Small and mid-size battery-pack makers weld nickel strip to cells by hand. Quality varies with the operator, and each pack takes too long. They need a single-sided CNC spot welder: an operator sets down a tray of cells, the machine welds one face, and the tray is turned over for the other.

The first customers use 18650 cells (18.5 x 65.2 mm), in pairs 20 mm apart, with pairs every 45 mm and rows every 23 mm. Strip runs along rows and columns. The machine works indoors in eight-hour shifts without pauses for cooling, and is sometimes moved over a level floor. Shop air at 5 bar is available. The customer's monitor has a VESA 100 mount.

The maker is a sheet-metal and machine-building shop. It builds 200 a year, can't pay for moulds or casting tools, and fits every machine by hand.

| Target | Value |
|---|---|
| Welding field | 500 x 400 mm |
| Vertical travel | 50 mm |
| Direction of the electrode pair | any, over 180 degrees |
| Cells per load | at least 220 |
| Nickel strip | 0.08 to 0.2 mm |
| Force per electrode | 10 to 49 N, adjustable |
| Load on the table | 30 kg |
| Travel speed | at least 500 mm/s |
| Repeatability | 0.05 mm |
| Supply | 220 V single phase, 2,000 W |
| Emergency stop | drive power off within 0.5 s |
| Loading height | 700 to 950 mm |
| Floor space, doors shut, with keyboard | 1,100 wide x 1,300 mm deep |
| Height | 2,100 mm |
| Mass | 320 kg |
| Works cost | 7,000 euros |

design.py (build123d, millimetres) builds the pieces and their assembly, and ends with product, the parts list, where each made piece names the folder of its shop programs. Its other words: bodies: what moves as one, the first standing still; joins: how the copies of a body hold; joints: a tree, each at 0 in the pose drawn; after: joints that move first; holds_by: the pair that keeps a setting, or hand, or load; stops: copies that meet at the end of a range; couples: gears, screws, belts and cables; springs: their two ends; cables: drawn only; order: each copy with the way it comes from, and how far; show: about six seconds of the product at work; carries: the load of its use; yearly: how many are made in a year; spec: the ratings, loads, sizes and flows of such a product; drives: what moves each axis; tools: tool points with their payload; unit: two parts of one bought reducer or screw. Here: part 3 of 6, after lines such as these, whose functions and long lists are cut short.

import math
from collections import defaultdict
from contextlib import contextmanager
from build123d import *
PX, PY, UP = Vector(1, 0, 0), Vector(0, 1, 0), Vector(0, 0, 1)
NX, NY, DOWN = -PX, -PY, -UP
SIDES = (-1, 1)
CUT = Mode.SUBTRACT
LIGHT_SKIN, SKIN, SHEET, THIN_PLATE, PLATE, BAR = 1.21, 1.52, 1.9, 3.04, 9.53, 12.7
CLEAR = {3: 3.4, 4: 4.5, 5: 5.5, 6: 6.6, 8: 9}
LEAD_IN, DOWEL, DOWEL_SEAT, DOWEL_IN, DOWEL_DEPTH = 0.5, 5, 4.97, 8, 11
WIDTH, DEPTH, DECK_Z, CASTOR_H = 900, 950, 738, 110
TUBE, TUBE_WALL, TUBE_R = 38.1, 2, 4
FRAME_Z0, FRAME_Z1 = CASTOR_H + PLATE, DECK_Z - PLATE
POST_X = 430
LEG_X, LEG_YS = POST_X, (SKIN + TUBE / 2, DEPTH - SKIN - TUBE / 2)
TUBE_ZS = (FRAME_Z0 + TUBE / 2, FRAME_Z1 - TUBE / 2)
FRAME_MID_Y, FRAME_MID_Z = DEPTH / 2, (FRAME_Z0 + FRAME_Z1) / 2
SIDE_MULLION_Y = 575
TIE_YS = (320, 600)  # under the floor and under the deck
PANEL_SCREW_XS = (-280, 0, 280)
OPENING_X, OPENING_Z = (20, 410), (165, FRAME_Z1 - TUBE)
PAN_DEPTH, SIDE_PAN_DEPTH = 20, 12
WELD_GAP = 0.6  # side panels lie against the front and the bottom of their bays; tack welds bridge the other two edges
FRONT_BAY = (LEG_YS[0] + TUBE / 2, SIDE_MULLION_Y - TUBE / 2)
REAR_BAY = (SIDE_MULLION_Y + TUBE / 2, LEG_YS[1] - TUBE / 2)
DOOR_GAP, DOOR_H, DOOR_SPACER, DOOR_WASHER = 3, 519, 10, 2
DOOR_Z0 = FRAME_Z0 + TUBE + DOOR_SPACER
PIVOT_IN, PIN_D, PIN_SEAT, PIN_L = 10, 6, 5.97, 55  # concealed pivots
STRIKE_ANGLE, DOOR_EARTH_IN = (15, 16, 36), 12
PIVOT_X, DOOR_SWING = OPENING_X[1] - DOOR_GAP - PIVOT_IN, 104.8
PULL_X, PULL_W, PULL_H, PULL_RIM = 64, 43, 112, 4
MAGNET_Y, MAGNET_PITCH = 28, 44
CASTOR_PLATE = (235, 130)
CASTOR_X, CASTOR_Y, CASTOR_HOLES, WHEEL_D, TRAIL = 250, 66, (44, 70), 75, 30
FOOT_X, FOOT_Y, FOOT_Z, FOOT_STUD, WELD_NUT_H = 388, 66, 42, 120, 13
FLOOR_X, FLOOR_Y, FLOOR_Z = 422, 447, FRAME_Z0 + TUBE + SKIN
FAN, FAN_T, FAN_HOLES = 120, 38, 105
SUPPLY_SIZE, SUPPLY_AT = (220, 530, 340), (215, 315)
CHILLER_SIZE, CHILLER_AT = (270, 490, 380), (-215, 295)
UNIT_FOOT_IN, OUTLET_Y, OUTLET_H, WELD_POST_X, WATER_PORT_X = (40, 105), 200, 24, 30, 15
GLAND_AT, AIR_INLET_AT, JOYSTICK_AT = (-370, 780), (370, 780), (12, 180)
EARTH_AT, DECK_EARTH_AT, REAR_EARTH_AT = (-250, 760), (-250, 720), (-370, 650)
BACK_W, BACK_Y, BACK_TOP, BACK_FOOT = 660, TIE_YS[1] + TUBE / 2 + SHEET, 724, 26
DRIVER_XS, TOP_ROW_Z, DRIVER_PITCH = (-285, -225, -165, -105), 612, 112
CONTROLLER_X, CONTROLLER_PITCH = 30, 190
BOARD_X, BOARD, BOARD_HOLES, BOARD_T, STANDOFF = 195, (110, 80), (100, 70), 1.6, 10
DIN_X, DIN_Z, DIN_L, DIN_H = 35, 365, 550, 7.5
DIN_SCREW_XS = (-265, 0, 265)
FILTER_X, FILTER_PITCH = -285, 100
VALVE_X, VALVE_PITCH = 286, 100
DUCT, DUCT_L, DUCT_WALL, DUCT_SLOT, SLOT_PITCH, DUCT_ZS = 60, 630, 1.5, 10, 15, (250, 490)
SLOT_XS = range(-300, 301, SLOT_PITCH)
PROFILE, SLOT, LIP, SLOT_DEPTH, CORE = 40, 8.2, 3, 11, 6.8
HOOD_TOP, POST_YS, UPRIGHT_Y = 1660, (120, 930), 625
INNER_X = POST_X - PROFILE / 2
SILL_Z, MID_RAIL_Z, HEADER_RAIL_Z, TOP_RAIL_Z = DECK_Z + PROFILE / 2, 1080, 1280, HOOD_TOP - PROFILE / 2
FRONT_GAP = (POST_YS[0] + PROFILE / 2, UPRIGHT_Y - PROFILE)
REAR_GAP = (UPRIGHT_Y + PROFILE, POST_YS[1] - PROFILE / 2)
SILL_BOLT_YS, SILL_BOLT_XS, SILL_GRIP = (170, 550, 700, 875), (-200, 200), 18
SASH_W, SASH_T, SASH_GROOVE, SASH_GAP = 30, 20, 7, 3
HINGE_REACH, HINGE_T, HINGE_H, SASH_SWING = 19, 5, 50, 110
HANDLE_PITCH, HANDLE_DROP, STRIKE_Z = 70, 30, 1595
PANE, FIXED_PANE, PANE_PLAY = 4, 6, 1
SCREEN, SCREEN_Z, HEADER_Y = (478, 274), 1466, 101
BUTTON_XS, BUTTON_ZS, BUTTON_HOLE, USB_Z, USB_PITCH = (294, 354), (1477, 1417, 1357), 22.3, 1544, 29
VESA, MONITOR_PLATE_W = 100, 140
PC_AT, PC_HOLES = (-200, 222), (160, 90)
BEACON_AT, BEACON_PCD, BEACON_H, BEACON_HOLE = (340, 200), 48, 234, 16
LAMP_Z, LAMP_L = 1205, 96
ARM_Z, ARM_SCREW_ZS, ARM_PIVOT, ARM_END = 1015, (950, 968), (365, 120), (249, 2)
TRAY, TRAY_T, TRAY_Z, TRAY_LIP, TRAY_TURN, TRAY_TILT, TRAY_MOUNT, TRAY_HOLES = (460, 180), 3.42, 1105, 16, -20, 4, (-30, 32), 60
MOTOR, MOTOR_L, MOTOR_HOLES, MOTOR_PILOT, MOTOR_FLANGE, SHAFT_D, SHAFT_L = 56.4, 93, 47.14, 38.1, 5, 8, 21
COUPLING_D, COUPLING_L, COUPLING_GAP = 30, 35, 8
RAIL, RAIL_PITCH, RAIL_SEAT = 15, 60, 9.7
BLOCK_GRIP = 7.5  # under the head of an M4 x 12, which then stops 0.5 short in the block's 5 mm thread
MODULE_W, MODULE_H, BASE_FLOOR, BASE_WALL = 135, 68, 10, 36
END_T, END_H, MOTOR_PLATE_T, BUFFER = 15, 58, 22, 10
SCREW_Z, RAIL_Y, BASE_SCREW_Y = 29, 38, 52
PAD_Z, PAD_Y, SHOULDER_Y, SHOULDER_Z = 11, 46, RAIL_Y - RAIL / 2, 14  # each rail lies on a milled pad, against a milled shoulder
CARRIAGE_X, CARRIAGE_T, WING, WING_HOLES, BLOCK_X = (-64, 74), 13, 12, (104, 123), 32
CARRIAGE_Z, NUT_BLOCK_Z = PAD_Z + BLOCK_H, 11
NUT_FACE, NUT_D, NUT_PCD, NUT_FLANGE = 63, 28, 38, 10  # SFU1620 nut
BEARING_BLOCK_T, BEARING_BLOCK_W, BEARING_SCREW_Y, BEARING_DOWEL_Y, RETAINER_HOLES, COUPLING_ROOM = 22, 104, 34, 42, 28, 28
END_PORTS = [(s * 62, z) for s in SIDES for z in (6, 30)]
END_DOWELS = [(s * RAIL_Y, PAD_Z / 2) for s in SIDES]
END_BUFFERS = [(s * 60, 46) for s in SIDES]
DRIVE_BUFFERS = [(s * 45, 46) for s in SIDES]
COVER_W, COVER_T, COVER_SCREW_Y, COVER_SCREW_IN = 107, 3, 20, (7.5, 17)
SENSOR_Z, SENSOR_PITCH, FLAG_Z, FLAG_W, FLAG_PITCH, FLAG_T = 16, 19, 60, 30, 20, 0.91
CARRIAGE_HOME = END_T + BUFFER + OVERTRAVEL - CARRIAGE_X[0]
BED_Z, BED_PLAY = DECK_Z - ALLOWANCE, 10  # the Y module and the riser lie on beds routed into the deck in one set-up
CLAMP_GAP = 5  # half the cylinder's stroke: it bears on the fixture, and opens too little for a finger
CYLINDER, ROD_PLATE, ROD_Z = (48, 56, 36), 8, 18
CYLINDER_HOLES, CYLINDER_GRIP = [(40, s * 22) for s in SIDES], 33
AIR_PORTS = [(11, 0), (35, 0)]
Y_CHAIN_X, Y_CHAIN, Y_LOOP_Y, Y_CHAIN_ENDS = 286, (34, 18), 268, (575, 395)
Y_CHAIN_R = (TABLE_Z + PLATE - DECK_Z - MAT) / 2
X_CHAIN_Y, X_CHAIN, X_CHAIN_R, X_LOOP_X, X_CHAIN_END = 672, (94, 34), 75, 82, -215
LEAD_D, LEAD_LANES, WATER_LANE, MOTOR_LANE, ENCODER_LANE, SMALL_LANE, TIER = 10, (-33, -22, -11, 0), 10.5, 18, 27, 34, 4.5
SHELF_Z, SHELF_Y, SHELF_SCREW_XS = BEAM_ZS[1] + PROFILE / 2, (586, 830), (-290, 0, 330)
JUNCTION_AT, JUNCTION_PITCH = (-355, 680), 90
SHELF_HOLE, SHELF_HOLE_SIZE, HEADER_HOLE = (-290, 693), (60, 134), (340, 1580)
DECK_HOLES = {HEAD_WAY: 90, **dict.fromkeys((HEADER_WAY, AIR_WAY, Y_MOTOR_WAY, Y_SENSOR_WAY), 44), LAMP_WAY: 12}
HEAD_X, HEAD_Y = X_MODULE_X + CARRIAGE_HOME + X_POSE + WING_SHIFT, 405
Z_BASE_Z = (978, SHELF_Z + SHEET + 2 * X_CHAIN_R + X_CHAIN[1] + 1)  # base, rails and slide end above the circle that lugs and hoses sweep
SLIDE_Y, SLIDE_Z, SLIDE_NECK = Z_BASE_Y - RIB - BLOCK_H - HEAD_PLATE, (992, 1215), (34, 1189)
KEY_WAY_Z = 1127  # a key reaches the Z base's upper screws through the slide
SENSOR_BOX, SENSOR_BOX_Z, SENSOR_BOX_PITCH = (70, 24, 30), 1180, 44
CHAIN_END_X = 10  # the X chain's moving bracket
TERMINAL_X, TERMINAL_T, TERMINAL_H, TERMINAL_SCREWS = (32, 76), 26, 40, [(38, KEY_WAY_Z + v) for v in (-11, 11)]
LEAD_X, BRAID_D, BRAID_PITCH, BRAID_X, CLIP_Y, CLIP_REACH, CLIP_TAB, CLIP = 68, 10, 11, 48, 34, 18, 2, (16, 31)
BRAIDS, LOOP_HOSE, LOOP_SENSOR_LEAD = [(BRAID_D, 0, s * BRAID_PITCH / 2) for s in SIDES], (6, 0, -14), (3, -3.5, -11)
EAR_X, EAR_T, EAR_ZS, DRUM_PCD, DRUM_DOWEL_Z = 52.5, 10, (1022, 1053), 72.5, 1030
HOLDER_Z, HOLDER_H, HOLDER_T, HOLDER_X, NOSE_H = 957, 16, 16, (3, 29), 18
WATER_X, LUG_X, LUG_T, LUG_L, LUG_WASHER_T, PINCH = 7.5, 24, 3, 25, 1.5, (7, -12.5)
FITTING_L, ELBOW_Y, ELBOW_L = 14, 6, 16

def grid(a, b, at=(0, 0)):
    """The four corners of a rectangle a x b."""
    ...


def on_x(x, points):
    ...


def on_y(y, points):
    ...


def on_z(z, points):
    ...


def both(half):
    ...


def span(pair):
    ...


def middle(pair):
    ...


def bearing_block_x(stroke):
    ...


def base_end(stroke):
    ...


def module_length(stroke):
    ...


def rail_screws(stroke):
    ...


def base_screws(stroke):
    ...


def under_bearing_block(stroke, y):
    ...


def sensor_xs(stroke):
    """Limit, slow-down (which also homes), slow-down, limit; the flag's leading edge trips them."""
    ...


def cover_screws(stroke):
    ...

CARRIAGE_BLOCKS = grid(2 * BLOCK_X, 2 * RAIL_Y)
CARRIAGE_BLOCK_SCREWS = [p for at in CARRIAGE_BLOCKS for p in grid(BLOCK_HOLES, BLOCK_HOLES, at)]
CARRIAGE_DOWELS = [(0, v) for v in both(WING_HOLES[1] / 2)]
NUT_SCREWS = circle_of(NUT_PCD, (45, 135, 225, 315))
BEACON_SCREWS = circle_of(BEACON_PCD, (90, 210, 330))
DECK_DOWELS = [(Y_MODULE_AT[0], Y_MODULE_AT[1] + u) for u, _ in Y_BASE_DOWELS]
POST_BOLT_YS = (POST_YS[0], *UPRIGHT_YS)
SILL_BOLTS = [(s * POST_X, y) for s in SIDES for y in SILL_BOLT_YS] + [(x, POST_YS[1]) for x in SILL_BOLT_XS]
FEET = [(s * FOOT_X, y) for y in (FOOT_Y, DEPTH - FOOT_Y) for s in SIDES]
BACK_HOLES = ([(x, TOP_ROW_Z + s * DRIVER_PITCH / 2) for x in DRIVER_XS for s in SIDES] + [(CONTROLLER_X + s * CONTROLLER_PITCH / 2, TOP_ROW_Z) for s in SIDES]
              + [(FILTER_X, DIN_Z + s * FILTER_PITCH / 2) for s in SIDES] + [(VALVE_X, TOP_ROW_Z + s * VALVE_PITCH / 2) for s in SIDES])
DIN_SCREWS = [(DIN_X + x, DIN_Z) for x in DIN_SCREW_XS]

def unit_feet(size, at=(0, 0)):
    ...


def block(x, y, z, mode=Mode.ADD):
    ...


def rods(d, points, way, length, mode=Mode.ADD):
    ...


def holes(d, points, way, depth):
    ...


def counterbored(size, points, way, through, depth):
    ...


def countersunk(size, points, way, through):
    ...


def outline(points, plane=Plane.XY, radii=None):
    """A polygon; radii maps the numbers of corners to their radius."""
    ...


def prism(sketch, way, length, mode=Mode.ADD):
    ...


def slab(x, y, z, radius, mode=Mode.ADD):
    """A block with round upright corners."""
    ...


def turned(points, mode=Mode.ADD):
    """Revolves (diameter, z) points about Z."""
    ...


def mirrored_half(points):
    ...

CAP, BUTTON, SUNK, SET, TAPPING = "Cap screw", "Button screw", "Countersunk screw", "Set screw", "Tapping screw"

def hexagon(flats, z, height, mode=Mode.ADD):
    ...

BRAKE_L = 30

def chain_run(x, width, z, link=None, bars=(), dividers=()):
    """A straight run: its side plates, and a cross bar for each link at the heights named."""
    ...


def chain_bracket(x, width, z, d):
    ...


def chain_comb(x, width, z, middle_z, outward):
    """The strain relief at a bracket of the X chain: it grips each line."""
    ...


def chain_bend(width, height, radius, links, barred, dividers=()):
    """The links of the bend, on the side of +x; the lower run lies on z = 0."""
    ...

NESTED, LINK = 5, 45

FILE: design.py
def make_x_chain_moving():
    width, rise, top, end = X_CHAIN[0] - 2 * NESTED, 2 * X_CHAIN_R + 5.5, Z_BASE_Z[1] - SHELF_Z - SHEET, HEAD_X + CHAIN_END_X - X_LOOP_X
    with BuildPart() as chain:
        chain_run((end, end + 110), width, (rise, top))
        chain_bracket(end, width, (top - 5, top), 4)
        chain_comb(end, width, (rise, top), 2 * X_CHAIN_R + X_CHAIN[1] / 2, 1)
    return chain.part


def make_y_chain_fixed():
    width, height, end = Y_CHAIN[0] - NESTED, Y_CHAIN[1] - 2.5, Y_LOOP_Y - Y_CHAIN_ENDS[0]
    with BuildPart() as chain:
        chain_run((end, end + 128), width, (0, height), 20, (height - 2,))
        chain_bracket(end, width, (0, 2), CLEAR[4])
    return chain.part


def make_y_chain_bend():
    width, height, rise = *Y_CHAIN, 2 * Y_CHAIN_R
    with BuildPart() as chain:
        chain_bend(width, height, Y_CHAIN_R, 6, range(5))
        chain_run((-203, 0), width, (0, height), 20, (height - 2,))
        chain_run((-104, 0), width, (rise, rise + height), 22, (rise + height - 2,))
    return chain.part


def make_y_chain_middle():
    width, rise, top = Y_CHAIN[0] - NESTED, 2 * Y_CHAIN_R, 2 * Y_CHAIN_R + Y_CHAIN[1] - 2.5
    with BuildPart() as chain:
        chain_run((-92, -9), width, (rise, top), 22, (rise,))
    return chain.part


def make_y_chain_moving():
    width, rise, top, end = Y_CHAIN[0] - 2 * NESTED, 2 * Y_CHAIN_R, 2 * Y_CHAIN_R + Y_CHAIN[1] - 2.5, Y_LOOP_Y - Y_CHAIN_ENDS[1]
    with BuildPart() as chain:
        chain_run((end, 3), width, (rise + 2.5, top), 22, (top - 2,))
        chain_run((end, end + 27), width, (rise, top))
        chain_bracket(end, width, (rise, rise + 2), CLEAR[4])
    return chain.part

def make_cylinder_body():
    length, width, height = CYLINDER
    with BuildPart() as body:
        block((0, length), both(width / 2), (0, height))
        chamfer(body.edges().filter_by(Axis.X), 1.5)
        for s in SIDES:
            block((0, length), (s * (width / 2 - 2), s * width / 2), (14, 18), CUT)  # switch grooves
            holes(6, [(x, s * width / 2, 27) for x, _ in AIR_PORTS], NY * s, 2)
        holes(8.1, [(0, v, ROD_Z) for v in both(19)], PX, 34)
        holes(10.1, [(0, 0, ROD_Z)], PX, 34)
        holes(5, on_z(height, AIR_PORTS), DOWN, 6)
        counterbored(4, on_z(height, CYLINDER_HOLES), DOWN, height, height - CYLINDER_GRIP)
    return body.part


def make_cylinder_rods():
    with BuildPart() as mover:
        block((-CLAMP_GAP - ROD_PLATE, -CLAMP_GAP), both(CYLINDER[1] / 2 - 1), (2, CYLINDER[2] - 2))
        rods(8, [(-CLAMP_GAP, v, ROD_Z) for v in both(19)], PX, 33)
        rods(10, [(-CLAMP_GAP, 0, ROD_Z)], PX, 33)
        holes(5, [(-CLAMP_GAP - ROD_PLATE, v, ROD_Z) for v in both(9)], PX, ROD_PLATE)
    return mover.part


def make_air_elbow():
    with BuildPart() as elbow:
        turned([(0, -4), (5, -4), (5, 0), (10, 0), (10, 14), (6, 14), (6, 22), (0, 22)])
        rods(10, [(0, 0, 8)], PY, 20)
        holes(6, [(0, 20, 8)], NY, 12)
    return elbow.part


def hose_nut(length):
    """Up to that z: the barb, and the union nut that squeezes the hose on it."""
    return [(8, length - 11), (8, length - 1), (7, length), (6, length), (6, length - 7), (4, length - 7), (4, length - 4), (4.6, length - 4), (3.6, length - 1), (2.5, length - 1)]


def make_hose_barb():
    with BuildPart() as barb:
        turned([(2.5, -5), (5, -5), (5, 0), (6.5, 0), (6.5, FITTING_L - 11), *hose_nut(FITTING_L)])
        hexagon(7, 0, 2.5)
        holes(2.5, [(0, 0, 0)], UP, 3)
    return barb.part


def make_hose_elbow():
    """The outlet points along +z, the thread along -x."""
    with BuildPart() as elbow:
        turned([(2.5, 0), (6.5, 0), (6.5, ELBOW_L - 11), *hose_nut(ELBOW_L)])
        rods(8, [(-ELBOW_Y, 0, 0)], PX, ELBOW_Y + 5)
        rods(5, [(-ELBOW_Y, 0, 0)], NX, 5)
        holes(2.5, [(1.25, 0, 0)], NX, ELBOW_Y + 7)
        holes(2.5, [(0, 0, 0)], UP, 5)
    return elbow.part


LUG_Z, WATER_Z = HOLDER_Z - LUG_T / 2, HOLDER_Z + HOLDER_H / 2


def make_hose_clip():
    """On the lug's barrel, along x: the hose's pull ends here, and turns with the head."""
    hose = (-HOLDER_T / 2 - ELBOW_Y, WATER_Z - LUG_Z)
    with BuildPart() as clip:
        with BuildSketch(Plane.YZ):
            SlotCenterPoint(Vector(hose) / 2, hose, 9)
            SlotCenterToCenter(BRAID_PITCH, BRAID_D + 3)
            SlotCenterToCenter(BRAID_PITCH, BRAID_D, mode=CUT)
            with Locations(hose):
                Circle(3, mode=CUT)
        extrude(amount=3, both=True)
    return clip.part


def make_cable_lug():
    """The palm hangs under z = 0; the barrel points along +x, and takes both braids side by side."""
    with BuildPart() as lug:
        rods(12, [(0, 0, 0)], DOWN, LUG_T)
        block((0, 12), both(6), (-LUG_T, 0))
        with BuildSketch(Plane.YZ.offset(9)):
            with Locations((0, -LUG_T / 2)):
                SlotCenterToCenter(BRAID_PITCH, BRAID_D)
        extrude(amount=LUG_L - 9)
        holes(6.4, [(0, 0, 0)], DOWN, LUG_T)
    return lug.part


def make_lead_clamp():
    """Its tab lies on z = 0 under a screw; braids, hose and sensor lead pass along y."""
    high = SLIDE_Y - EAR_T - CLIP_Y
    with BuildPart() as clamp:
        with BuildSketch(Plane.XZ):
            with Locations((CLIP_REACH, CLIP[1] / 2)):
                RectangleRounded(*CLIP, 7)
        extrude(amount=6, both=True)
        with BuildSketch():
            SlotCenterPoint((CLIP_REACH / 2, 0), (0, 0), 8.8)
        extrude(amount=CLIP_TAB)
        for d, outward, rearward in (*BRAIDS, LOOP_HOSE, LOOP_SENSOR_LEAD):
            holes(d, [(CLIP_REACH + outward, -6, high - rearward)], PY, 12)
        holes(CLEAR[5], [(0, 0, 0)], UP, CLIP_TAB)
    return clamp.part


def make_lead_terminal():
    """Two leads go in at the top, and two braids leave below; x from the axis of rotation."""
    half, top = TERMINAL_T / 2, TERMINAL_H / 2
    with BuildPart() as terminal:
        slab(TERMINAL_X, both(half), both(top), 3)
        holes(LEAD_D, [(LEAD_X, v, top) for v in both(LEAD_D / 2 + 1)], DOWN, 14)
        holes(BRAID_D, [(BRAID_X, v, -top) for v in both(BRAID_PITCH / 2)], UP, 2)
        holes(6, [(TERMINAL_X[1], 0, v) for v in both(top / 2)], NX, 2)  # its own clamp screws
        holes(CLEAR[4], [(x, -half, z - KEY_WAY_Z) for x, z in TERMINAL_SCREWS], PY, TERMINAL_T)
    return terminal.part


def make_cable_tie(d, apart):
    """Round a bundle of that thickness, which reaches so much further along x."""
    with BuildPart() as tie:
        with BuildSketch():
            with Locations((apart / 2, 0)):
                SlotCenterToCenter(apart, d + 2)
                SlotCenterToCenter(apart, d, mode=CUT)
        extrude(amount=1.8, both=True)
        block([apart + d / 2 + v for v in (0.5, 5)], both(2.5), both(3))
    return tie.part


def make_tie_mount():
    with BuildPart() as mount:
        slab(both(10), both(10), (0, 2), 2)
        slab(both(5), both(5), (2, 6), 1)
        block(both(5), both(2.5), (2, 4), CUT)
    return mount.part


# Bought: cabinet and hood fittings


def make_castor_fork():
    """The top plate lies under z = 0; the wheel trails toward +x."""
    axle = WHEEL_D / 2 - CASTOR_H
    cheek = [(-32, -14), (34, -14), (44, -34), (44, axle - 4), (36, axle - 12), (22, axle - 11), (-24, -36)]
    with BuildPart() as fork:
        slab(both(32), both(46), (-4, 0), 6)
        turned([(0, -4), (36, -4), (36, -12), (58, -14), (62, -18), (0, -18)])
        for y in (19, -16):
            prism(outline(cheek, Plane.XZ.offset(-y), {3: 8, 4: 6, 5: 8}), NY, 3)
        block((-20, 34), both(19), (-18, -14))
        prism(outline([(34, -18), (34, -14), (68, -22), (72, -32), (98, -27), (98, -30), (70, -36), (64, -27)], Plane.XZ.offset(-13)), NY, 26)  # brake pedal
        rods(10, [(TRAIL, -19, axle)], PY, 38)
        rods(16, [(TRAIL, 19, axle)], PY, 5)
        rods(16, [(TRAIL, -19, axle)], NY, 5)
        holes(7, on_z(0, grid(*CASTOR_HOLES)), DOWN, 4)
    return fork.part


def make_castor_wheel():
    with BuildPart() as wheel:
        turned([(10.1, -15.8), (24, -15.8), (26, -10), (54, -10), (56, -15), (WHEEL_D - 6, -15), (WHEEL_D, -10), (WHEEL_D, 10), (WHEEL_D - 6, 15), (56, 15), (54, 10), (26, 10), (24, 15.8), (10.1, 15.8)])
    return wheel.part


def make_foot():
    with BuildPart() as foot:
        turned([(0, 0), (78, 0), (80, 2), (80, 10), (72, 17), (34, 23), (0, 23)])
        hexagon(24, 23, 10)
        rods(16, [(0, 0, 33)], UP, FOOT_STUD)
    return foot.part


def make_flush_pull():
    """Snaps into the door from z < 0."""
    w, h = PULL_W / 2 - PULL_RIM, PULL_H / 2 - PULL_RIM
    with BuildPart() as pull:
        slab(both(PULL_W / 2), both(PULL_H / 2), (-2, 0), 2)
        slab(both(w - 0.4), both(h - 0.4), (0, 16), 1.2)
        for s in SIDES:
            with BuildSketch(Plane.XZ.offset(s * (PULL_H / 2 - 5))):
                with Locations((0, 43)):
                    Circle(50)
                Rectangle(PULL_W - 2, 7, align=(Align.CENTER, Align.MAX), mode=Mode.INTERSECT)
            extrude(amount=4, both=True)
            extrude(outline([(s * (w - 0.4), SKIN), (s * (w + 0.7), SKIN), (s * (w - 0.4), 7)], Plane.XZ), 10, both=True)
        block(both(w - 1.9), both(h - 6), (-2, 14.5), CUT)
        block((-w, 2 - w / 2), both(h - 6), (-2, 0))
    return pull.part


def make_door_magnet():
    """Its back lies on x = 0, its pole toward -y."""
    with BuildPart() as magnet:
        block((0, 3), both(MAGNET_Y - PAN_DEPTH - 1), both(MAGNET_PITCH / 2 + 6))
        block((0, 14), both(MAGNET_Y - PAN_DEPTH), both(15))
        holes(CLEAR[4], [(0, 0, v) for v in both(MAGNET_PITCH / 2)], PX, 3)
    return magnet.part


def make_fan():
    with BuildPart() as fan:
        slab(both(FAN / 2), both(FAN / 2), (0, FAN_T), 6)
        holes(FAN - 5, [(0, 0, 0)], UP, FAN_T)
        rods(46, [(0, 0, 3)], UP, FAN_T - 3)
        block(both(FAN / 2), both(3), (FAN_T - 3, FAN_T))
        with PolarLocations(38, 7):
            with Locations(Location((0, 0, 18), (35, 0, 0))):
                Box(34, 24, 1.5)
        holes(4.3, on_z(0, grid(FAN_HOLES, FAN_HOLES)), UP, FAN_T)
    return fan.part


def make_fan_guard():
    with BuildPart() as guard:
        for d in range(30, FAN, 14):
            turned([(d - 1.6, 1), (d + 1.6, 1), (d + 1.6, 3.2), (d - 1.6, 3.2)])
        for angle in (45, 135):
            with Locations(Location((0, 0, 0.8), angle)):
                Box(FAN_HOLES * math.sqrt(2), 3, 1.6)
        rods(10, on_z(0, grid(FAN_HOLES, FAN_HOLES)), UP, 1.6)
        holes(CLEAR[4], on_z(0, grid(FAN_HOLES, FAN_HOLES)), UP, 1.6)
    return guard.part


def make_gland():
    with BuildPart() as gland:
        hexagon(24, 0, 6)
        turned([(0, -10), (20, -10), (20, 0), (20, 9), (23, 9), (23, 19), (16, 25), (0, 25)])
        holes(10, [(0, 0, -10)], UP, 35)
    return gland.part


def make_grommet(d, t):
    """The wall lies under z = 0."""
    with BuildPart() as grommet:
        turned([(d - 5, 1.5), (d - 5, -t - 2), (d, -t - 2), (d + 1.2, -t), (d, -t), (d, 0), (d + 8, 0), (d + 8, 1.5)])
    return grommet.part


def make_edge_guard():
    """Lines the shelf's cable opening; the shelf's top is z = 0."""
    with BuildPart() as guard:
        for grow, z, mode in ((4, (0, 1.5), Mode.ADD), (0, (-SHEET, 0), Mode.ADD), (0.6, (-SHEET - 1.5, -SHEET), Mode.ADD), (-2, (-SHEET - 1.5, 1.5), CUT)):
            slab(*[both(size / 2 + grow) for size in SHELF_HOLE_SIZE], z, 8 + grow, mode)
    return guard.part


def make_glazing_strip():
    """Its back lies on z = 0, on the floor of a profile's slot, whose lips squeeze it on the pane."""
    with BuildPart() as strip:
        block(both(SLOT / 2 + 0.2), both(span(REAR_GAP) / 2), (0, SLOT_DEPTH))
        block(both(FIXED_PANE / 2 - 0.1), both(span(REAR_GAP)), (PANE_PLAY, SLOT_DEPTH), CUT)
    return strip.part


def make_slot_cover(length):
    """Flush with the profile's face on y = 0, up from z = 0; its barbs lie behind the slot's lips."""
    half = SLOT / 2 - 0.05
    with BuildPart() as cover:
        extrude(outline(mirrored_half([(half, 0), (half, LIP), (half + 0.5, LIP), (half - 0.3, LIP + 3), (half - 0.9, LIP + 3), (half - 0.9, 1)])), length, dir=UP)
    return cover.part


def make_mains_plug():
    with BuildPart() as plug:
        prism(outline([(-22, 0), (22, 0), (24, 14), (8, 36), (-8, 36), (-24, 14)], radii=dict.fromkeys(range(6), 6)), UP, 24)
        for x, y in ((-9, 10), (9, 10), (0, 26)):
            block((x - 0.8, x + 0.8), (y - 3.2, y + 3.2), (24, 43))
    return plug.part


def make_post_cap():
    with BuildPart() as cap:
        slab(both(PROFILE / 2), both(PROFILE / 2), (0, 5), 2)
        chamfer(cap.edges().group_by(Axis.Z)[-1], 1)
        rods(CORE + 0.08, [(0, 0, 0)], DOWN, 10)
    return cap.part


LUG_R = 8


def make_fixed_leaf():
    """The pin stands on the Z axis, in the plane of the leaves' outer faces."""
    with BuildPart() as leaf:
        block((-HINGE_T, 0), (5.2, HINGE_REACH + 11), both(HINGE_H / 2))
        for s in SIDES:
            block((-HINGE_T, 0), (0, 6), (s * 10.1, s * HINGE_H / 2))
            rods(2 * HINGE_T, [(0, 0, s * 10.1)], UP * s, HINGE_H / 2 - 10.1)
        block((-HINGE_T, 0), (0, LUG_R + 0.5), both(10.1), CUT)
        rods(5, [(0, 0, -11)], UP, 22)
        countersunk(5, [(0, HINGE_REACH, 0)], NX, HINGE_T)
    return leaf.part


def make_door_leaf():
    lug = math.acos(-HINGE_T / LUG_R) - math.radians(SASH_SWING)
    with BuildPart() as leaf:
        block((-HINGE_T, 0), (-HINGE_REACH - 11, -5.2), both(HINGE_H / 2))
        block((-HINGE_T, 0), (-6, 0), both(10))
        rods(2 * HINGE_T, [(0, 0, -10)], UP, 20)
        extrude(outline([(0, 0), (0, -LUG_R), (LUG_R * math.cos(lug), LUG_R * math.sin(lug))]), 10, both=True)  # ends the swing on the post
        holes(5.1, [(0, 0, -10)], UP, 20)
        countersunk(5, [(0, -HINGE_REACH, 0)], NX, HINGE_T)
    return leaf.part


def make_sash_catch():
    """Screwed to the top rail on x = 0; its magnet faces +x."""
    drop = TOP_RAIL_Z - STRIKE_Z
    with BuildPart() as catch:
        block((-5, 0), both(12), (-drop - 12, 10))
        block((0, PROFILE - SASH_T - 1.5), both(12), (-drop - 12, -drop + 12))
        holes(CLEAR[5], [(0, 0, 0)], NX, 5)
    return catch.part


def make_strike():
    with BuildPart() as strike:
        Box(1.5, 20, 24)
    return strike.part


def make_handle():
    half = HANDLE_PITCH / 2
    bow = [(0, -half - 8), (10, -half - 8), (26, 4 - half), (26, half - 4), (10, half + 8), (0, half + 8), (0, half - 8), (12, half - 8), (19, half - 14), (19, 14 - half), (12, 8 - half), (0, 8 - half)]
    with BuildPart() as handle:
        extrude(outline(bow, Plane.XZ, {1: 6, 2: 10, 3: 10, 4: 6, 8: 4, 9: 4}), 8, both=True)
        holes(CLEAR[5], [(0, 0, v) for v in both(half)], PX, 30)
        holes(10, [(8, 0, v) for v in both(half)], PX, 30)
    return handle.part


def make_finger_pull():
    """The fingertips hook 12 deep under its lip."""
    grip = both(HANDLE_PITCH / 2 - 8)
    with BuildPart() as pull:
        block((0, 4), both(8), both(HANDLE_PITCH / 2 + 10))
        block((0, 4), (-8, 5.5), grip, CUT)
        prism(outline([(0, 5.5), (13.5, 5.5), (13.5, -6.5), (16, -6.5), (16, 8), (0, 8)], Plane.XY.offset(grip[0]), {1: 2, 4: 4}), UP, span(grip))
        block((0, 4), (5.5, 8), both(HANDLE_PITCH / 2))
        countersunk(5, [(4, 0, v) for v in both(HANDLE_PITCH / 2)], NX, 4)
    return pull.part


def make_arm_bracket():
    """Its back lies on x = 0, its top on z = 0."""
    reach = ARM_PIVOT[0] - INNER_X
    with BuildPart() as bracket:
        slab((-9, 0), both(18), (-75, 0), 3)
        extrude(outline([(-5, 0), (reach, 0), (reach, -20), (-20, -30), (-5, -38)], Plane.XZ), 14, both=True)
        turned_at = Location((reach, 0, 0))
        with Locations(turned_at):
            Cylinder(19, 14, align=(Align.CENTER, Align.CENTER, Align.MAX))
            with Locations((0, 0, -14)):
                Cone(12, 19, 9, align=(Align.CENTER, Align.CENTER, Align.MAX))
        rods(12, [(reach, 0, 0)], UP, 22)
        rods(18, [(reach, 0, 22)], UP, 3)
        counterbored(6, [(-9, 0, z - ARM_Z) for z in ARM_SCREW_ZS], PX, 9, 4)
    return bracket.part


ARM_L = math.dist(ARM_PIVOT, ARM_END)
ARM_TURN = math.degrees(math.atan2(ARM_END[1] - ARM_PIVOT[1], ARM_END[0] - ARM_PIVOT[0]))
ARM_ROWS = [(0, 34, 2, 28), (45, 30, 10, 36), (90, 32, 14, 54), (125, 40, 17, 62), (ARM_L, 40, 28, 66)]  # x, width, z0, z1
ARM_HEAD = 70


def make_tray_arm():
    """Along +x from its pivot."""
    with BuildPart() as arm:
        for x, width, z0, z1 in ARM_ROWS:
            with BuildSketch(Plane.YZ.offset(x)):
                with Locations((0, middle((z0, z1)))):
                    RectangleRounded(width, z1 - z0, 9)
        loft()
        rods(38, [(0, 0, 0)], UP, 30)
        rods(46, [(ARM_L, 0, 26)], UP, ARM_HEAD - 26)
        rods(30, [(ARM_L - 12, -25, 46)], PY, 50)  # tilt clamp
        holes(12.1, [(0, 0, 0)], UP, 22)
        holes(18.5, [(0, 0, 22)], UP, 10)
        holes(16.1, [(ARM_L, 0, ARM_HEAD)], DOWN, 20)
    return arm.part


def make_arm_head():
    """The tray lies on z = 0, tilted to the stem."""
    high, plumb = TRAY_Z - ARM_Z - ARM_HEAD, DOWN.rotate(Axis.X, -TRAY_TILT)
    with BuildPart() as head:
        slab(both(TRAY_HOLES / 2 + 8), both(TRAY_HOLES / 2 + 8), (-8, 0), 8)
        rods(40, [plumb * 4], plumb, high - 4)
        rods(16, [plumb * high], plumb, 19)
        holes(3, on_z(0, grid(TRAY_HOLES, TRAY_HOLES)), DOWN, 8)
    return head.part


KEYBOARD, KEY_PITCH, KEY_SLOPE = (285, 120), 19, 5
KEY_ROWS = [[1, 1, 1, 1.25, 5, 1.25, 1, 1, 1, 1], [2.25, *[1] * 10, 2.25], [1.75, *[1] * 11, 1.75], [1.5, *[1] * 13], [*[1] * 13, 1.5], [14.5 / 14] * 14]


def make_keyboard():
    w, d = KEYBOARD
    top = Plane((0, -d / 2, 10), x_dir=PX, z_dir=UP.rotate(Axis.X, KEY_SLOPE))
    with BuildPart() as keyboard:
        slab(both(w / 2), both(d / 2), (0, 30), 6)
        split(bisect_by=top, keep=Keep.BOTTOM)
        with BuildSketch(top):
            for row, keys in enumerate(KEY_ROWS):
                for k, units in enumerate(keys):
                    with Locations(((sum(keys[:k]) + units / 2 - 7.25) * KEY_PITCH, 13 + row * KEY_PITCH - 3 * (row == 5))):
                        Rectangle(units * KEY_PITCH - 3, 10 if row == 5 else 16)
        extrude(amount=2.5)
    return keyboard.part


MOUSE_ROWS = [(0, 60, 104, 0), (7, 63, 107, 0), (18, 56, 92, -2), (27, 40, 62, -6), (31, 16, 26, -8)]  # z, width, length, y


def make_mouse():
    with BuildPart() as mouse:
        for z, width, length, y in MOUSE_ROWS:
            with BuildSketch(Plane.XY.offset(z)):
                with Locations((0, y)):
                    Ellipse(width / 2, length / 2)
        loft()
        rods(20, [(-3, 22, 20)], PX, 6)
    return mouse.part


def make_mouse_pad():
    with BuildPart() as pad:
        slab(both(88), both(90), (0, 3), 10)
    return pad.part


# Bought: electrics


def make_weld_supply():
    w, d, h = SUPPLY_SIZE
    with BuildPart() as supply:
        slab(both(w / 2), both(d / 2), (0, h), 6)
        rods(28, [(v, OUTLET_Y, h) for v in both(WELD_POST_X)], UP, OUTLET_H)  # output terminals in their boots
        block(both(70), (-d / 2, 1 - d / 2), (h - 110, h - 30), CUT)  # display and keys
        holes(6, on_z(0, unit_feet(SUPPLY_SIZE)), UP, 14)
    return supply.part


def make_chiller():
    w, d, h = CHILLER_SIZE
    with BuildPart() as chiller:
        slab(both(w / 2), both(d / 2), (0, h), 10)
        rods(50, [(0, 45 - d / 2, h)], UP, 14)  # filler
        block(both(10), (-d / 2, 1 - d / 2), (h - 160, h - 40), CUT)  # level gauge
        rods(12, [(v, OUTLET_Y, h) for v in both(WATER_PORT_X)], UP, OUTLET_H)  # flow and return
        holes(200, [(0, d / 2, h / 2)], NY, 3)
        holes(6, on_z(0, unit_feet(CHILLER_SIZE)), UP, 14)
    return chiller.part


def make_eared_unit(width, height, depth, pitch, upright):
    """A case whose back lies on z = 0, with a screw ear at two ends and a plug on its face."""
    ears = [(0, v) if upright else (v, 0) for v in both(pitch / 2)]
    with BuildPart() as unit:
        slab(both(width / 2), both(height / 2), (0, depth), 2)
        block(*((both(width / 2 - 2), both(pitch / 2 + 6)) if upright else (both(pitch / 2 + 6), both(height / 2 - 2))), (0, 3))
        block(both(6), both(height / 2 - 8), (depth, depth + 10))
        holes(CLEAR[4], on_z(0, ears), UP, 3)
    return unit.part


def make_din_rail():  # TS35 x 7.5
    with BuildPart() as rail:
        extrude(outline(mirrored_half([(13.5, 0), (13.5, DIN_H - 1), (17.5, DIN_H - 1), (17.5, DIN_H), (12.5, DIN_H), (12.5, 1)]), Plane.YZ), DIN_L / 2, both=True)
        holes(CLEAR[4], [(x, 0, 0) for x in DIN_SCREW_XS], UP, 1)
    return rail.part


DIN_UNITS = {"Breaker": (36, 82, 70), "Terminal block": (70, 56, 44), "Standby supply": (22.5, 90, 100), "Contactor": (45, 78, 86), "Safety relay": (45, 99, 112), "Motor supply": (85, 125, 128),
             "Logic supply": (40, 125, 113), "Signal terminals": (60, 56, 44), "End stop": (9.5, 50, 36)}  # width, height, depth
DIN_ROW = ["End stop", "Breaker", "Terminal block", "Standby supply", "Contactor", "Contactor", "Contactor", "Safety relay", "End stop", "Motor supply", "End stop", "Logic supply", "End stop",
           "Signal terminals", "End stop"]
DIN_XS = [DIN_X - DIN_L / 2 + 4 + sum(DIN_UNITS[left][0] for left in DIN_ROW[:k]) + DIN_UNITS[name][0] / 2 for k, name in enumerate(DIN_ROW)]


def make_duct():
    """With its cover; its back lies on z = 0."""
    with BuildPart() as duct:
        block(both(DUCT_L / 2), both(DUCT / 2), (0, DUCT))
        block(both(DUCT_L / 2), both(DUCT / 2 - DUCT_WALL), (DUCT_WALL, DUCT - DUCT_WALL), CUT)
        with Locations(*[(x, 0, DUCT / 2) for x in SLOT_XS]):
            Box(DUCT_SLOT, DUCT, DUCT - 10, mode=CUT)
    return duct.part


def make_din_unit(width, height, depth):
    with BuildPart() as unit:
        block(both(width / 2), both(height / 2), (DIN_H, DIN_H + depth - 14))
        block(both(width / 2), both(height / 2 - 14), (DIN_H, DIN_H + depth))
        for s in SIDES:
            block(both(width / 2), (s * 17.5, s * 21), (DIN_H - 3, DIN_H))
            block(both(width / 2), (s * 16, s * 21), (DIN_H - 3, DIN_H - 1))
    return unit.part


def make_joystick():
    with BuildPart() as pendant:
        slab(both(70), both(35), (0, 40), 10)
        turned([(0, 40), (34, 40), (12, 58), (12, 80), (22, 88), (22, 100), (0, 104)])
    return pendant.part


def make_monitor():
    """The front of its case lies on z = 0."""
    back = FRONT_GAP[0] - HEADER_Y - SKIN
    with BuildPart() as monitor:
        slab(both(SCREEN[0] / 2 + 10), both(SCREEN[1] / 2 + 9), (0, 16), 3)
        slab(both(160), both(100), (16, back), 12)
        slab(both(SCREEN[0] / 2 - 0.5), both(SCREEN[1] / 2 - 0.5), (-1, 0), 1)
        holes(4, on_z(back, grid(VESA, VESA)), DOWN, 10)  # VESA 100
    return monitor.part


def make_pc():
    with BuildPart() as pc:
        slab(both(100), both(62), (0, 46), 5)
        with Locations((0, 0, 50)):
            with GridLocations(12, 0, 15, 1):
                Box(3, 116, 8)
        holes(4, on_z(0, grid(*PC_HOLES)), UP, 10)
    return pc.part


SWITCH_L = 48


def make_operator(kind):
    """A 22 mm switch; the panel's face is z = 0."""
    with BuildPart() as head:
        turned([(0, -SWITCH_L), (20, -SWITCH_L), (20, -16), (22, -16), (22, 0), (29.5, 0), (29.5, 7), (27, 10), (24, 10), (24, 8), (0, 8)])
        if kind == "button":
            turned([(0, 8), (23, 8), (23, 10), (16, 11), (0, 11)])
        elif kind == "selector":
            rods(23, [(0, 0, 8)], UP, 5)
            with Locations(Location((0, 0, 18), 45)):
                Box(6, 22, 12)
        else:
            turned([(0, 8), (20, 8), (20, 18), (38, 20), (40, 23), (40, 28), (32, 32), (0, 33)])
    return head.part


def make_usb_socket():
    with BuildPart() as socket:
        slab(both(19), both(6), (0, 10), 4)
        block(both(9), both(5.5), (10, 30))
        block(both(7.2), both(4), (-SKIN, 0))
        block(both(6.25), both(2.56), (-SKIN, 8), CUT)  # USB type A
        block(both(5.5), (0.2, 2), (-1, 8))
        holes(3, [(v, 0, 0) for v in both(USB_PITCH / 2)], UP, 8)
    return socket.part


def make_beacon():
    with BuildPart() as beacon:
        tiers = [p for z in (140, 170, 200) for p in ((45, z - 1), (43, z), (45, z + 1))]
        turned([(0, 0), (60, 0), (60, 4), (30, 4), (28, 20), (22, 22), (22, 84), (36, 92), (45, 104), *tiers, (45, BEACON_H - 4), (39, BEACON_H), (0, BEACON_H)])
        holes(CLEAR[4], on_z(0, BEACON_SCREWS), UP, 4)
        holes(12, [(0, 0, 0)], UP, 80)
        holes(26, [(0, 0, 0)], UP, 2)
    return beacon.part


def make_lamp():
    """Its back lies on x = 0."""
    with BuildPart() as lamp:
        block((0, 4), both(14), both(LAMP_L / 2))
        slab((0, 24), both(15), both(LAMP_L / 2 - 15), 3)
        for x in (7, 12, 17):
            block((x, x + 2), (-15, -12), both(LAMP_L / 2), CUT)
        holes(CLEAR[5], [(0, 0, v) for v in both(LAMP_L / 2 - 7)], PX, 4)
    return lamp.part


def make_sensor_box():
    """Its back lies on y = 0."""
    w, d, h = SENSOR_BOX
    with BuildPart() as box:
        slab(both(w / 2), (0, d), both(h / 2), 3)
        counterbored(4, [(v, d, 0) for v in both(SENSOR_BOX_PITCH / 2)], NY, d, d - 5)
    return box.part


def make_junction_box():
    with BuildPart() as box:
        slab(both(22), both(85), (0, 35), 4)
        fillet(box.edges().group_by(Axis.Z)[-1], 2)
        holes(CLEAR[4], [(0, v, 0) for v in both(JUNCTION_PITCH / 2)], UP, 35)
        holes(8, [(0, v, 35) for v in both(JUNCTION_PITCH / 2)], DOWN, 30)
    return box.part


# Where each copy goes, on which body, and in which order

# Every screw on a carriage, the table or the head goes in with medium threadlocker.

places, bodies, joins, screw_sizes, plugs = defaultdict(list), defaultdict(list), [], {}, {}
steps = [[]]
WORLD, HEAD = Location(), Pos(HEAD_X, HEAD_Y, 0)


def frame(origin, z, x=None):
    return Plane(origin, x_dir=x, z_dir=z).location


def way_in(place, way):
    return Plane(place).from_local_coords(way) - place.position


def point_in(place, point):
    return Plane(place).from_local_coords(point)


def plain(vector):
    return [round(v, 3) + 0.0 for v in vector]


def add(piece, spots, body="frame"):
    names = []
    for spot in spots if isinstance(spots, list) else [spots]:
        places[piece].append(spot)
        names.append(f"{piece}-{len(places[piece])}")
    bodies[body] += names
    return names


def step(names, way=None, travel=60):
    """way: the side from which it comes, or a list of straight moves from its place outward."""
    how = {} if way is None else {"path": [plain(move) for move in way]} if isinstance(way, list) else {"from": plain(way), "travel": travel}
    steps[-1].append({"put": list(names), **how})
    return names


def put(piece, spots, way=None, travel=60, body="frame"):
    return step(add(piece, spots, body), way, travel)


@contextmanager
def aside(name, way, travel=60):
    """What is put in here is built on the bench, and then goes in as one."""
    steps.append([])
    yield
    inner = steps.pop()
    steps[-1].append({"group": name, "steps": inner})
    step(["@" + name], way, travel)


def screws(kind, d, length, points, into, place=WORLD, body="frame", on=()):
    """on: further moves, where the way out isn't straight."""
    piece = f"{kind} {'' if kind == TAPPING else 'M'}{d}x{length}"
    screw_sizes[piece] = (kind, d, length)
    out = way_in(place, -into)
    return put(piece, [place * frame(p, -into) for p in points], [out * (length + 8), *on] if on else out, length + 8, body)


def slot_nuts(d, points, out, slide, travel):
    """points lie on the profile's face."""
    return put(f"Slot nut M{d}", [frame(Vector(p) - out * LIP, out, slide) for p in points], slide, travel)


def join(names, to, how):
    joins.extend([name, other, how] for name, other in zip(names, to if isinstance(to, list) else [to] * len(names)))


def bearing(size, place, way, travel, outer_body, inner_body):
    return step(add(f"Bearing {size} outer", place, outer_body) + add(f"Bearing {size} inner", place, inner_body), way, travel)


def motor(name, place, coupling, fixed, turning, length=12):
    """The coupling is clamped on the shaft first, and passes through the pilot bore."""
    out = way_in(place, DOWN)
    with aside(f"{turning} motor", out):
        pair = step(add(f"{name} case", place, fixed) + add(f"{name} rotor", place, turning))
        clamp = put(coupling, place * Pos(0, 0, COUPLING_GAP), -out, 20, turning)
    screws(CAP, 4, length, on_z(-MOTOR_FLANGE, grid(MOTOR_HOLES, MOTOR_HOLES)), UP, place, fixed)
    join(clamp, pair[1], "clamp")
    plugs[turning] = place * Pos(0, MOTOR / 2 + 7, 9 - MOTOR_L - BRAKE_L * (name == "Z motor"))
    return pair, clamp


def earth_point(sheet, place, t, body="frame"):
    """A stud on a pad that is masked from the coat; the washer's teeth lie between lug and steel. place: on the sheet's inner face, z inward, x along the lead."""
    inward = way_in(place, UP)
    join(put("Earth stud", place * Pos(0, 0, -t), -inward, 20, body), sheet, "press")
    put("Toothed washer", place, inward, 20, body)
    put("Earth lug", place * Pos(0, 0, 0.6), inward, 20, body)
    put("Nut M5", place * Pos(0, 0, 1.6), inward, 20, body)


def dowels(points, way, seat, place=WORLD, body="frame", back=False):
    """Pressed into the seat, and half way out of it at the points. back: driven in from behind, once both pieces are in place."""
    out = way_in(place, way)
    join(put("Dowel", [place * frame(Vector(p) - way * DOWEL_IN, way) for p in points], -out if back else out, 24, body), seat, "press")


def rivet_nuts(size, points, out, tube):
    join(put(f"Rivet nut M{size}", [frame(p, out) for p in points], out, 20), tube, "stake")


def on_back(x, z):
    return frame((x, BACK_Y, z), PY, NX)


def bay_centre(side, bay):
    return (side * WIDTH / 2, middle(bay) - WELD_GAP / 2, FRAME_MID_Z - WELD_GAP / 2)


def weld_cabinet():
    corners = [(s, k) for k in (0, 1) for s in SIDES]
    low, high = TUBE_ZS
    front = put("Front tube", frame((0, LEG_YS[0], low), PX, DOWN))
    legs = [put("Leg", Pos(s * LEG_X, LEG_YS[0], FRAME_MID_Z), PX * s)[0] for s in SIDES]
    sides = put("Lower side tube", [frame((s * LEG_X, FRAME_MID_Y, low), PY, PX) for s in SIDES], PY)
    legs += put("Leg", [Pos(s * LEG_X, LEG_YS[1], FRAME_MID_Z) for s in SIDES], PY)
    rear, *ties = put("Cross tube", [frame((0, y, low), PX, DOWN) for y in (LEG_YS[1], *TIE_YS)], UP)
    plates = put("Castor plate", [Pos(s * (WIDTH / 2 - CASTOR_PLATE[0]), (SKIN, DEPTH - SKIN)[k], CASTOR_H + PLATE / 2) * Rot(180 * k, 90 - 90 * s, 0) for s, k in corners], DOWN)
    join(put("Weld nut", [Pos(*at, FRAME_Z0) for at in FEET], UP), plates, "weld")
    mullions = put("Mullion", [Pos(0, LEG_YS[0], FRAME_MID_Z)] + [Pos(s * LEG_X, SIDE_MULLION_Y, FRAME_MID_Z) * Rot(0, 0, 90 * s) for s in SIDES], UP)
    floor = put("Floor", Pos(0, FRAME_MID_Y, FLOOR_Z - SKIN), UP, 600)
    earth_point(floor, Pos(*EARTH_AT, FLOOR_Z), SKIN)
    front += put("Front tube", frame((0, LEG_YS[0], high), PX, DOWN), UP)
    tops = put("Upper side tube", [frame((s * LEG_X, FRAME_MID_Y, high), PY, PX) for s in SIDES], UP)
    top_rear, *top_ties = put("Cross tube", [frame((0, y, high), PX, DOWN) for y in (LEG_YS[1], *TIE_YS)], UP)
    fascia = put("Fascia", frame((0, SKIN, 0), NY, PX), NY)
    for k, s in enumerate(SIDES):
        panels = [put(piece, frame(bay_centre(s, bay), NX * s, PY), PX * s)[0] for piece, bay in (("Side panel", FRONT_BAY), ("Fan panel", REAR_BAY))]
        join([*front, sides[k], tops[k], plates[k], *fascia, panels[0]], legs[k], "weld")
        join([rear, top_rear, sides[k], tops[k], plates[k + 2]], legs[k + 2], "weld")
        join([*ties, mullions[k + 1], *floor, plates[k], plates[k + 2], *panels], sides[k], "weld")
        join([*top_ties, mullions[k + 1]], tops[k], "weld")
        join(panels[1:], mullions[k + 1], "weld")
    join(front, mullions[0], "weld")
    for tube, y, z in ((rear, LEG_YS[1], low), (top_rear, LEG_YS[1], high), (top_ties[1], TIE_YS[1], high)):
        rivet_nuts(5, [(x, y + TUBE / 2, z) for x in PANEL_SCREW_XS], PY, tube)
    rivet_nuts(8, on_z(FRAME_Z1, SILL_BOLTS), UP, [top for top in tops for _ in SILL_BOLT_YS] + [top_rear] * len(SILL_BOLT_XS))
    for (s, k), foot in zip(corners, FEET):
        top = Pos(s * CASTOR_X, (CASTOR_Y, DEPTH - CASTOR_Y)[k], CASTOR_H)
        step(add("Castor fork", top) + add("Castor wheel", top * frame((TRAIL, 0, WHEEL_D / 2 - CASTOR_H), PY)), DOWN)
        screws(CAP, 6, 12, on_z(-4, grid(*CASTOR_HOLES)), UP, top)
        with aside(f"foot {len(places['Foot']) + 1}", DOWN, 95):
            put("Foot", Pos(*foot, FOOT_Z))
            put("Nut M16", Pos(*foot, CASTOR_H - 14.8), UP, 105)


def door_earth(side):
    return frame((side * (OPENING_X[1] - DOOR_GAP - SKIN), DOOR_EARTH_IN, DOOR_Z0 + DOOR_H / 2), NX * side, DOWN)

def fit_cabinet():
    with aside("back plate", [PY * 10, UP * 620]):
        plate = put("Back plate", Pos(0, BACK_Y, 0))
        board_holes = grid(*BOARD_HOLES, (BOARD_X, TOP_ROW_Z))
        join(put("Standoff", [on_back(*p) * Pos(0, 0, -SHEET) for p in board_holes], NY, 15), plate[0], "press")
        join(put("Clinch nut", [frame(p, NY) for p in on_y(BACK_Y - SHEET, BACK_HOLES + DIN_SCREWS)], NY, 15), plate[0], "press")
        put("Output board", on_back(BOARD_X, TOP_ROW_Z) * Pos(0, 0, STANDOFF - SHEET), PY)
        screws(BUTTON, 3, 8, on_y(BACK_Y + STANDOFF - SHEET + BOARD_T, board_holes), NY)
        put("Driver", [on_back(x, TOP_ROW_Z) for x in DRIVER_XS], PY)
        put("Controller", on_back(CONTROLLER_X, TOP_ROW_Z), PY)
        put("Mains filter", on_back(FILTER_X, DIN_Z), PY)
        put("Clamp valve", on_back(VALVE_X, TOP_ROW_Z), PY)
        screws(BUTTON, 4, 8, on_y(BACK_Y + 3, BACK_HOLES), NY)
        rail = put("DIN rail", on_back(DIN_X, DIN_Z), PY)
        screws(BUTTON, 4, 6, on_y(BACK_Y + 1, DIN_SCREWS), NY)
        for name, x in zip(DIN_ROW, DIN_XS):
            join(put(name, on_back(x, DIN_Z), PX, DIN_X + DIN_L / 2 - x + 50), rail[0], "clamp")
        join(put("Duct", [on_back(0, z) for z in DUCT_ZS], PY), plate[0], "glue")
    screws(BUTTON, 5, 10, [(x, BACK_Y, TUBE_ZS[1]) for x in PANEL_SCREW_XS], NY)
    screws(TAPPING, 4.2, 9.5, [(x, BACK_Y + BACK_FOOT / 2, FLOOR_Z + SHEET) for x in PANEL_SCREW_XS], DOWN, on=[PY * 330])
    for piece, at in (("Cable gland", GLAND_AT), ("Air inlet", AIR_INLET_AT)):
        put(piece, frame((*at, FLOOR_Z - SKIN), DOWN), DOWN, 20)
        put("Nut M20", Pos(*at, FLOOR_Z), UP, 15)
    for s in SIDES:
        wall = frame(bay_centre(s, REAR_BAY), PX * s, PY)
        put("Fan", wall * frame((0, 0, -SKIN), DOWN, PX), NX * s)
        put("Fan guard", wall, PX * s)
        screws(CAP, 4, 45, on_z(1.6, grid(FAN_HOLES, FAN_HOLES)), DOWN, wall)
        put("Nut M4", [wall * frame(p, DOWN, PX) for p in on_z(-SKIN - FAN_T, grid(FAN_HOLES, FAN_HOLES))], NX * s, 15)
    for piece, size, at in (("Weld supply", SUPPLY_SIZE, SUPPLY_AT), ("Chiller", CHILLER_SIZE, CHILLER_AT)):
        put(piece, Pos(*at, FLOOR_Z), [UP * 10, NY * 620])
        screws(CAP, 6, 12, on_z(FLOOR_Z - SKIN, unit_feet(size, at)), UP)
    join(put("Joystick", Pos(*JOYSTICK_AT, FLOOR_Z) * Rot(0, 0, 90), UP, 620), "Floor-1", "rests")
    for s in SIDES:
        magnet = Pos(s * TUBE / 2, MAGNET_Y, FRAME_MID_Z) * Rot(0, 90 - 90 * s, 0)
        put("Door magnet", magnet, [PX * s * 20, NY * 60])
        screws(TAPPING, 4.2, 9.5, [(3, 0, v) for v in both(MAGNET_PITCH / 2)], NX, magnet)
    for s, body in zip(SIDES, ("left door", "right door")):
        pivot, centre = (s * PIVOT_X, PIVOT_IN), DOOR_Z0 + DOOR_H / 2
        put("Door spacer", Pos(*pivot, DOOR_Z0 - DOOR_SPACER), UP, 20)
        with aside(body, NY):
            door = put("Cabinet door", frame((s * middle(OPENING_X), 0, centre), PY, PX * s), body=body)
            join(put("Strike angle", frame((s * (OPENING_X[0] + DOOR_GAP + SKIN), PAN_DEPTH, FRAME_MID_Z), PY, PX * s), PY, 25, body), door, "weld")
            earth_point(door, door_earth(s), SKIN, body)
            join(put("Flush pull", frame((s * PULL_X, 0, centre), PY, PX * s), NY, 25, body), door, "snap")
        put("Door washer", Pos(*pivot, DOOR_Z0 + DOOR_H), NY, 30)
        join(put("Door pin", Pos(*pivot, FRAME_Z0), DOWN, 70), "Front tube-1", "press")
        join(put("Door pin", Pos(*pivot, FRAME_Z1 - PIN_L), UP, 70), "Front tube-2", "press")


def fit_deck():
    """Posts and uprights are screwed to it on the bench; the sills' bolts then hold it to the frame."""
    with aside("deck", UP):
        deck = put("Deck", Pos(0, 0, DECK_Z))
        dowels(on_z(BED_Z - 1, DECK_DOWELS), UP, deck[0])
        join(put("Mat", Pos(0, 0, DECK_Z), UP), deck, "glue")
        put("Toothed washer", DECK_EARTH, DOWN, 20)
        put("Earth lug", DECK_EARTH * Pos(0, 0, 0.6), DOWN, 20)
        screws(BUTTON, 5, 10, [(0, 0, 1.6)], DOWN, DECK_EARTH)
        for s in SIDES:
            put("Left upright" if s < 0 else "Right upright", Pos(s * POST_X, UPRIGHT_Y, DECK_Z), UP)
            put("Front post", Pos(s * POST_X, POST_YS[0], DECK_Z) * Rot(0, 0, 90 - 90 * s), UP)
            screws(SUNK, 8, 30, [(s * POST_X, y, FRAME_Z1) for y in POST_BOLT_YS], UP)
    for d in sorted(set(DECK_HOLES.values())):
        join(put(f"Grommet {d}", [Pos(*at, DECK_Z) for at, size in DECK_HOLES.items() if size == d], UP, 20), deck[0], "snap")
    for piece, gap in (("Front sill", FRONT_GAP), ("Short sill", REAR_GAP)):
        put(piece, [frame((s * POST_X, gap[0], SILL_Z), PY, NX) for s in SIDES], UP)
    put("Rear sill", frame((-INNER_X, POST_YS[1], SILL_Z), PX, PY), UP)
    screws(CAP, 8, 40, on_z(DECK_Z + SILL_GRIP, SILL_BOLTS), DOWN)


def build_module(axis, place, stroke, pose, body):
    """Built and run in on the bench. Returns the copies that its drive, couple and stops name."""
    turning, along, out = f"{axis.lower()} screw", way_in(place, PX), way_in(place, UP)
    length, end, housing = module_length(stroke), base_end(stroke), bearing_block_x(stroke)
    car, on_axis = place * Pos(CARRIAGE_HOME + pose, 0, 0), lambda x: place * frame((x, 0, SCREW_Z), PX, PY)
    with aside(f"{axis} module", out):
        base, = put(f"{axis} base", place)
        put("Fork sensor", [place * Pos(x, -MODULE_W / 2, SENSOR_Z) for x in sensor_xs(stroke)], way_in(place, NY), 20)
        screws(BUTTON, 3, 8, [(x + v, -MODULE_W / 2 - 3, SENSOR_Z) for x in sensor_xs(stroke) for v in both(SENSOR_PITCH / 2)], PY, place)
        dowels(on_x(END_T, END_DOWELS), NX, base, place)
        dowels(on_x(end, END_DOWELS), PX, base, place)
        put(f"{axis} rail", [place * Pos(CARRIAGE_HOME + stroke / 2, s * RAIL_Y, PAD_Z) for s in SIDES], out)
        screws(CAP, 4, 20, on_z(PAD_Z + RAIL_SEAT, rail_screws(stroke)), DOWN, place)
        with aside(f"{axis} carriage", -along, CARRIAGE_HOME + pose + CARRIAGE_X[1]):
            carriage, = put("Carriage", car, body=body)
            put("Guide block", [car * Pos(x, y, PAD_Z) for x, y in CARRIAGE_BLOCKS], -out, 30, body)
            screws(CAP, 4, 12, on_z(CARRIAGE_Z + BLOCK_GRIP, CARRIAGE_BLOCK_SCREWS), DOWN, car, body)
            dowels(on_z(MODULE_H, CARRIAGE_DOWELS), UP, carriage, car, body)
            put("Y flag" if axis == "Y" else "Flag", car * Pos(0, -MODULE_W / 2, FLAG_Z), way_in(place, NY), 20, body)
            screws(BUTTON, 3, 6, [(v, -MODULE_W / 2 - FLAG_T, FLAG_Z) for v in both(FLAG_PITCH / 2)], PY, car, body)
        screw, nut = step(add(f"{axis} ball screw", on_axis(0), turning) + add(f"{axis} ball nut", on_axis(CARRIAGE_HOME + pose + NUT_FACE), body), along, length)
        screws(CAP, 5, 20, [(NUT_FACE + NUT_FLANGE, a, SCREW_Z + b) for a, b in NUT_SCREWS], NX, car, body)
        with aside(f"{axis} bearing block", along, 80):
            put("Bearing block", place * Pos(housing, 0, 0))
            far = put("Stud buffer", [place * frame(p, NX) for p in on_x(housing, DRIVE_BUFFERS)], -along, 12)
        face = housing + BEARING_BLOCK_T
        dowels(on_z(PAD_Z, under_bearing_block(stroke, BEARING_DOWEL_Y)), UP, base, place, back=True)
        screws(CAP, 5, 40, on_z(END_H - 16, under_bearing_block(stroke, BEARING_SCREW_Y)), DOWN, place)
        for x in (face - 16, face - 8):
            bearing("7001", on_axis(x), along, 70, "frame", turning)
        put("Lock nut M12", on_axis(face), along, 50, turning)
        put("Retainer", on_axis(face), along, 50)
        screws(CAP, 4, 10, on_x(face + THIN_PLATE, grid(RETAINER_HOLES, RETAINER_HOLES, (0, SCREW_Z))), NX, place)
        join(bearing("6000", on_axis(END_T - 8), -along, 15, "frame", turning)[1:], screw, "press")  # against an anvil on the screw's free end
        put("Motor plate", place * Pos(end, 0, 0), along, 30)
        screws(CAP, 4, 20, on_x(length - 12, END_PORTS), NX, place)
        pair, clamp = motor("Motor", place * frame((length, 0, SCREW_Z), NX, UP), "Coupling", "frame", turning)
        join(clamp, screw, "clamp")
        with aside(f"{axis} idle end", -along, 25):
            put("Idle plate", place)
            near = put("Buffer", [place * frame(p, PX) for p in on_x(END_T, END_BUFFERS)], along, 12)
            screws(CAP, 4, 14, on_x(5, END_BUFFERS), PX, place)
        screws(CAP, 4, 20, on_x(5, END_PORTS), PX, place)
    screws(SUNK, 5, 20, on_z(BASE_FLOOR, base_screws(stroke)), DOWN, place)
    put(f"{axis} cover", place * Pos(0, 0, END_H), out)
    screws(SUNK, 3, 10, on_z(END_H + COVER_T, cover_screws(stroke)), DOWN, place)
    return {"motor": pair, "screw": screw, "nut": nut, "stops": [[carriage, near[0]], [carriage, far[0]]], "at": plain(on_axis(0).position)}
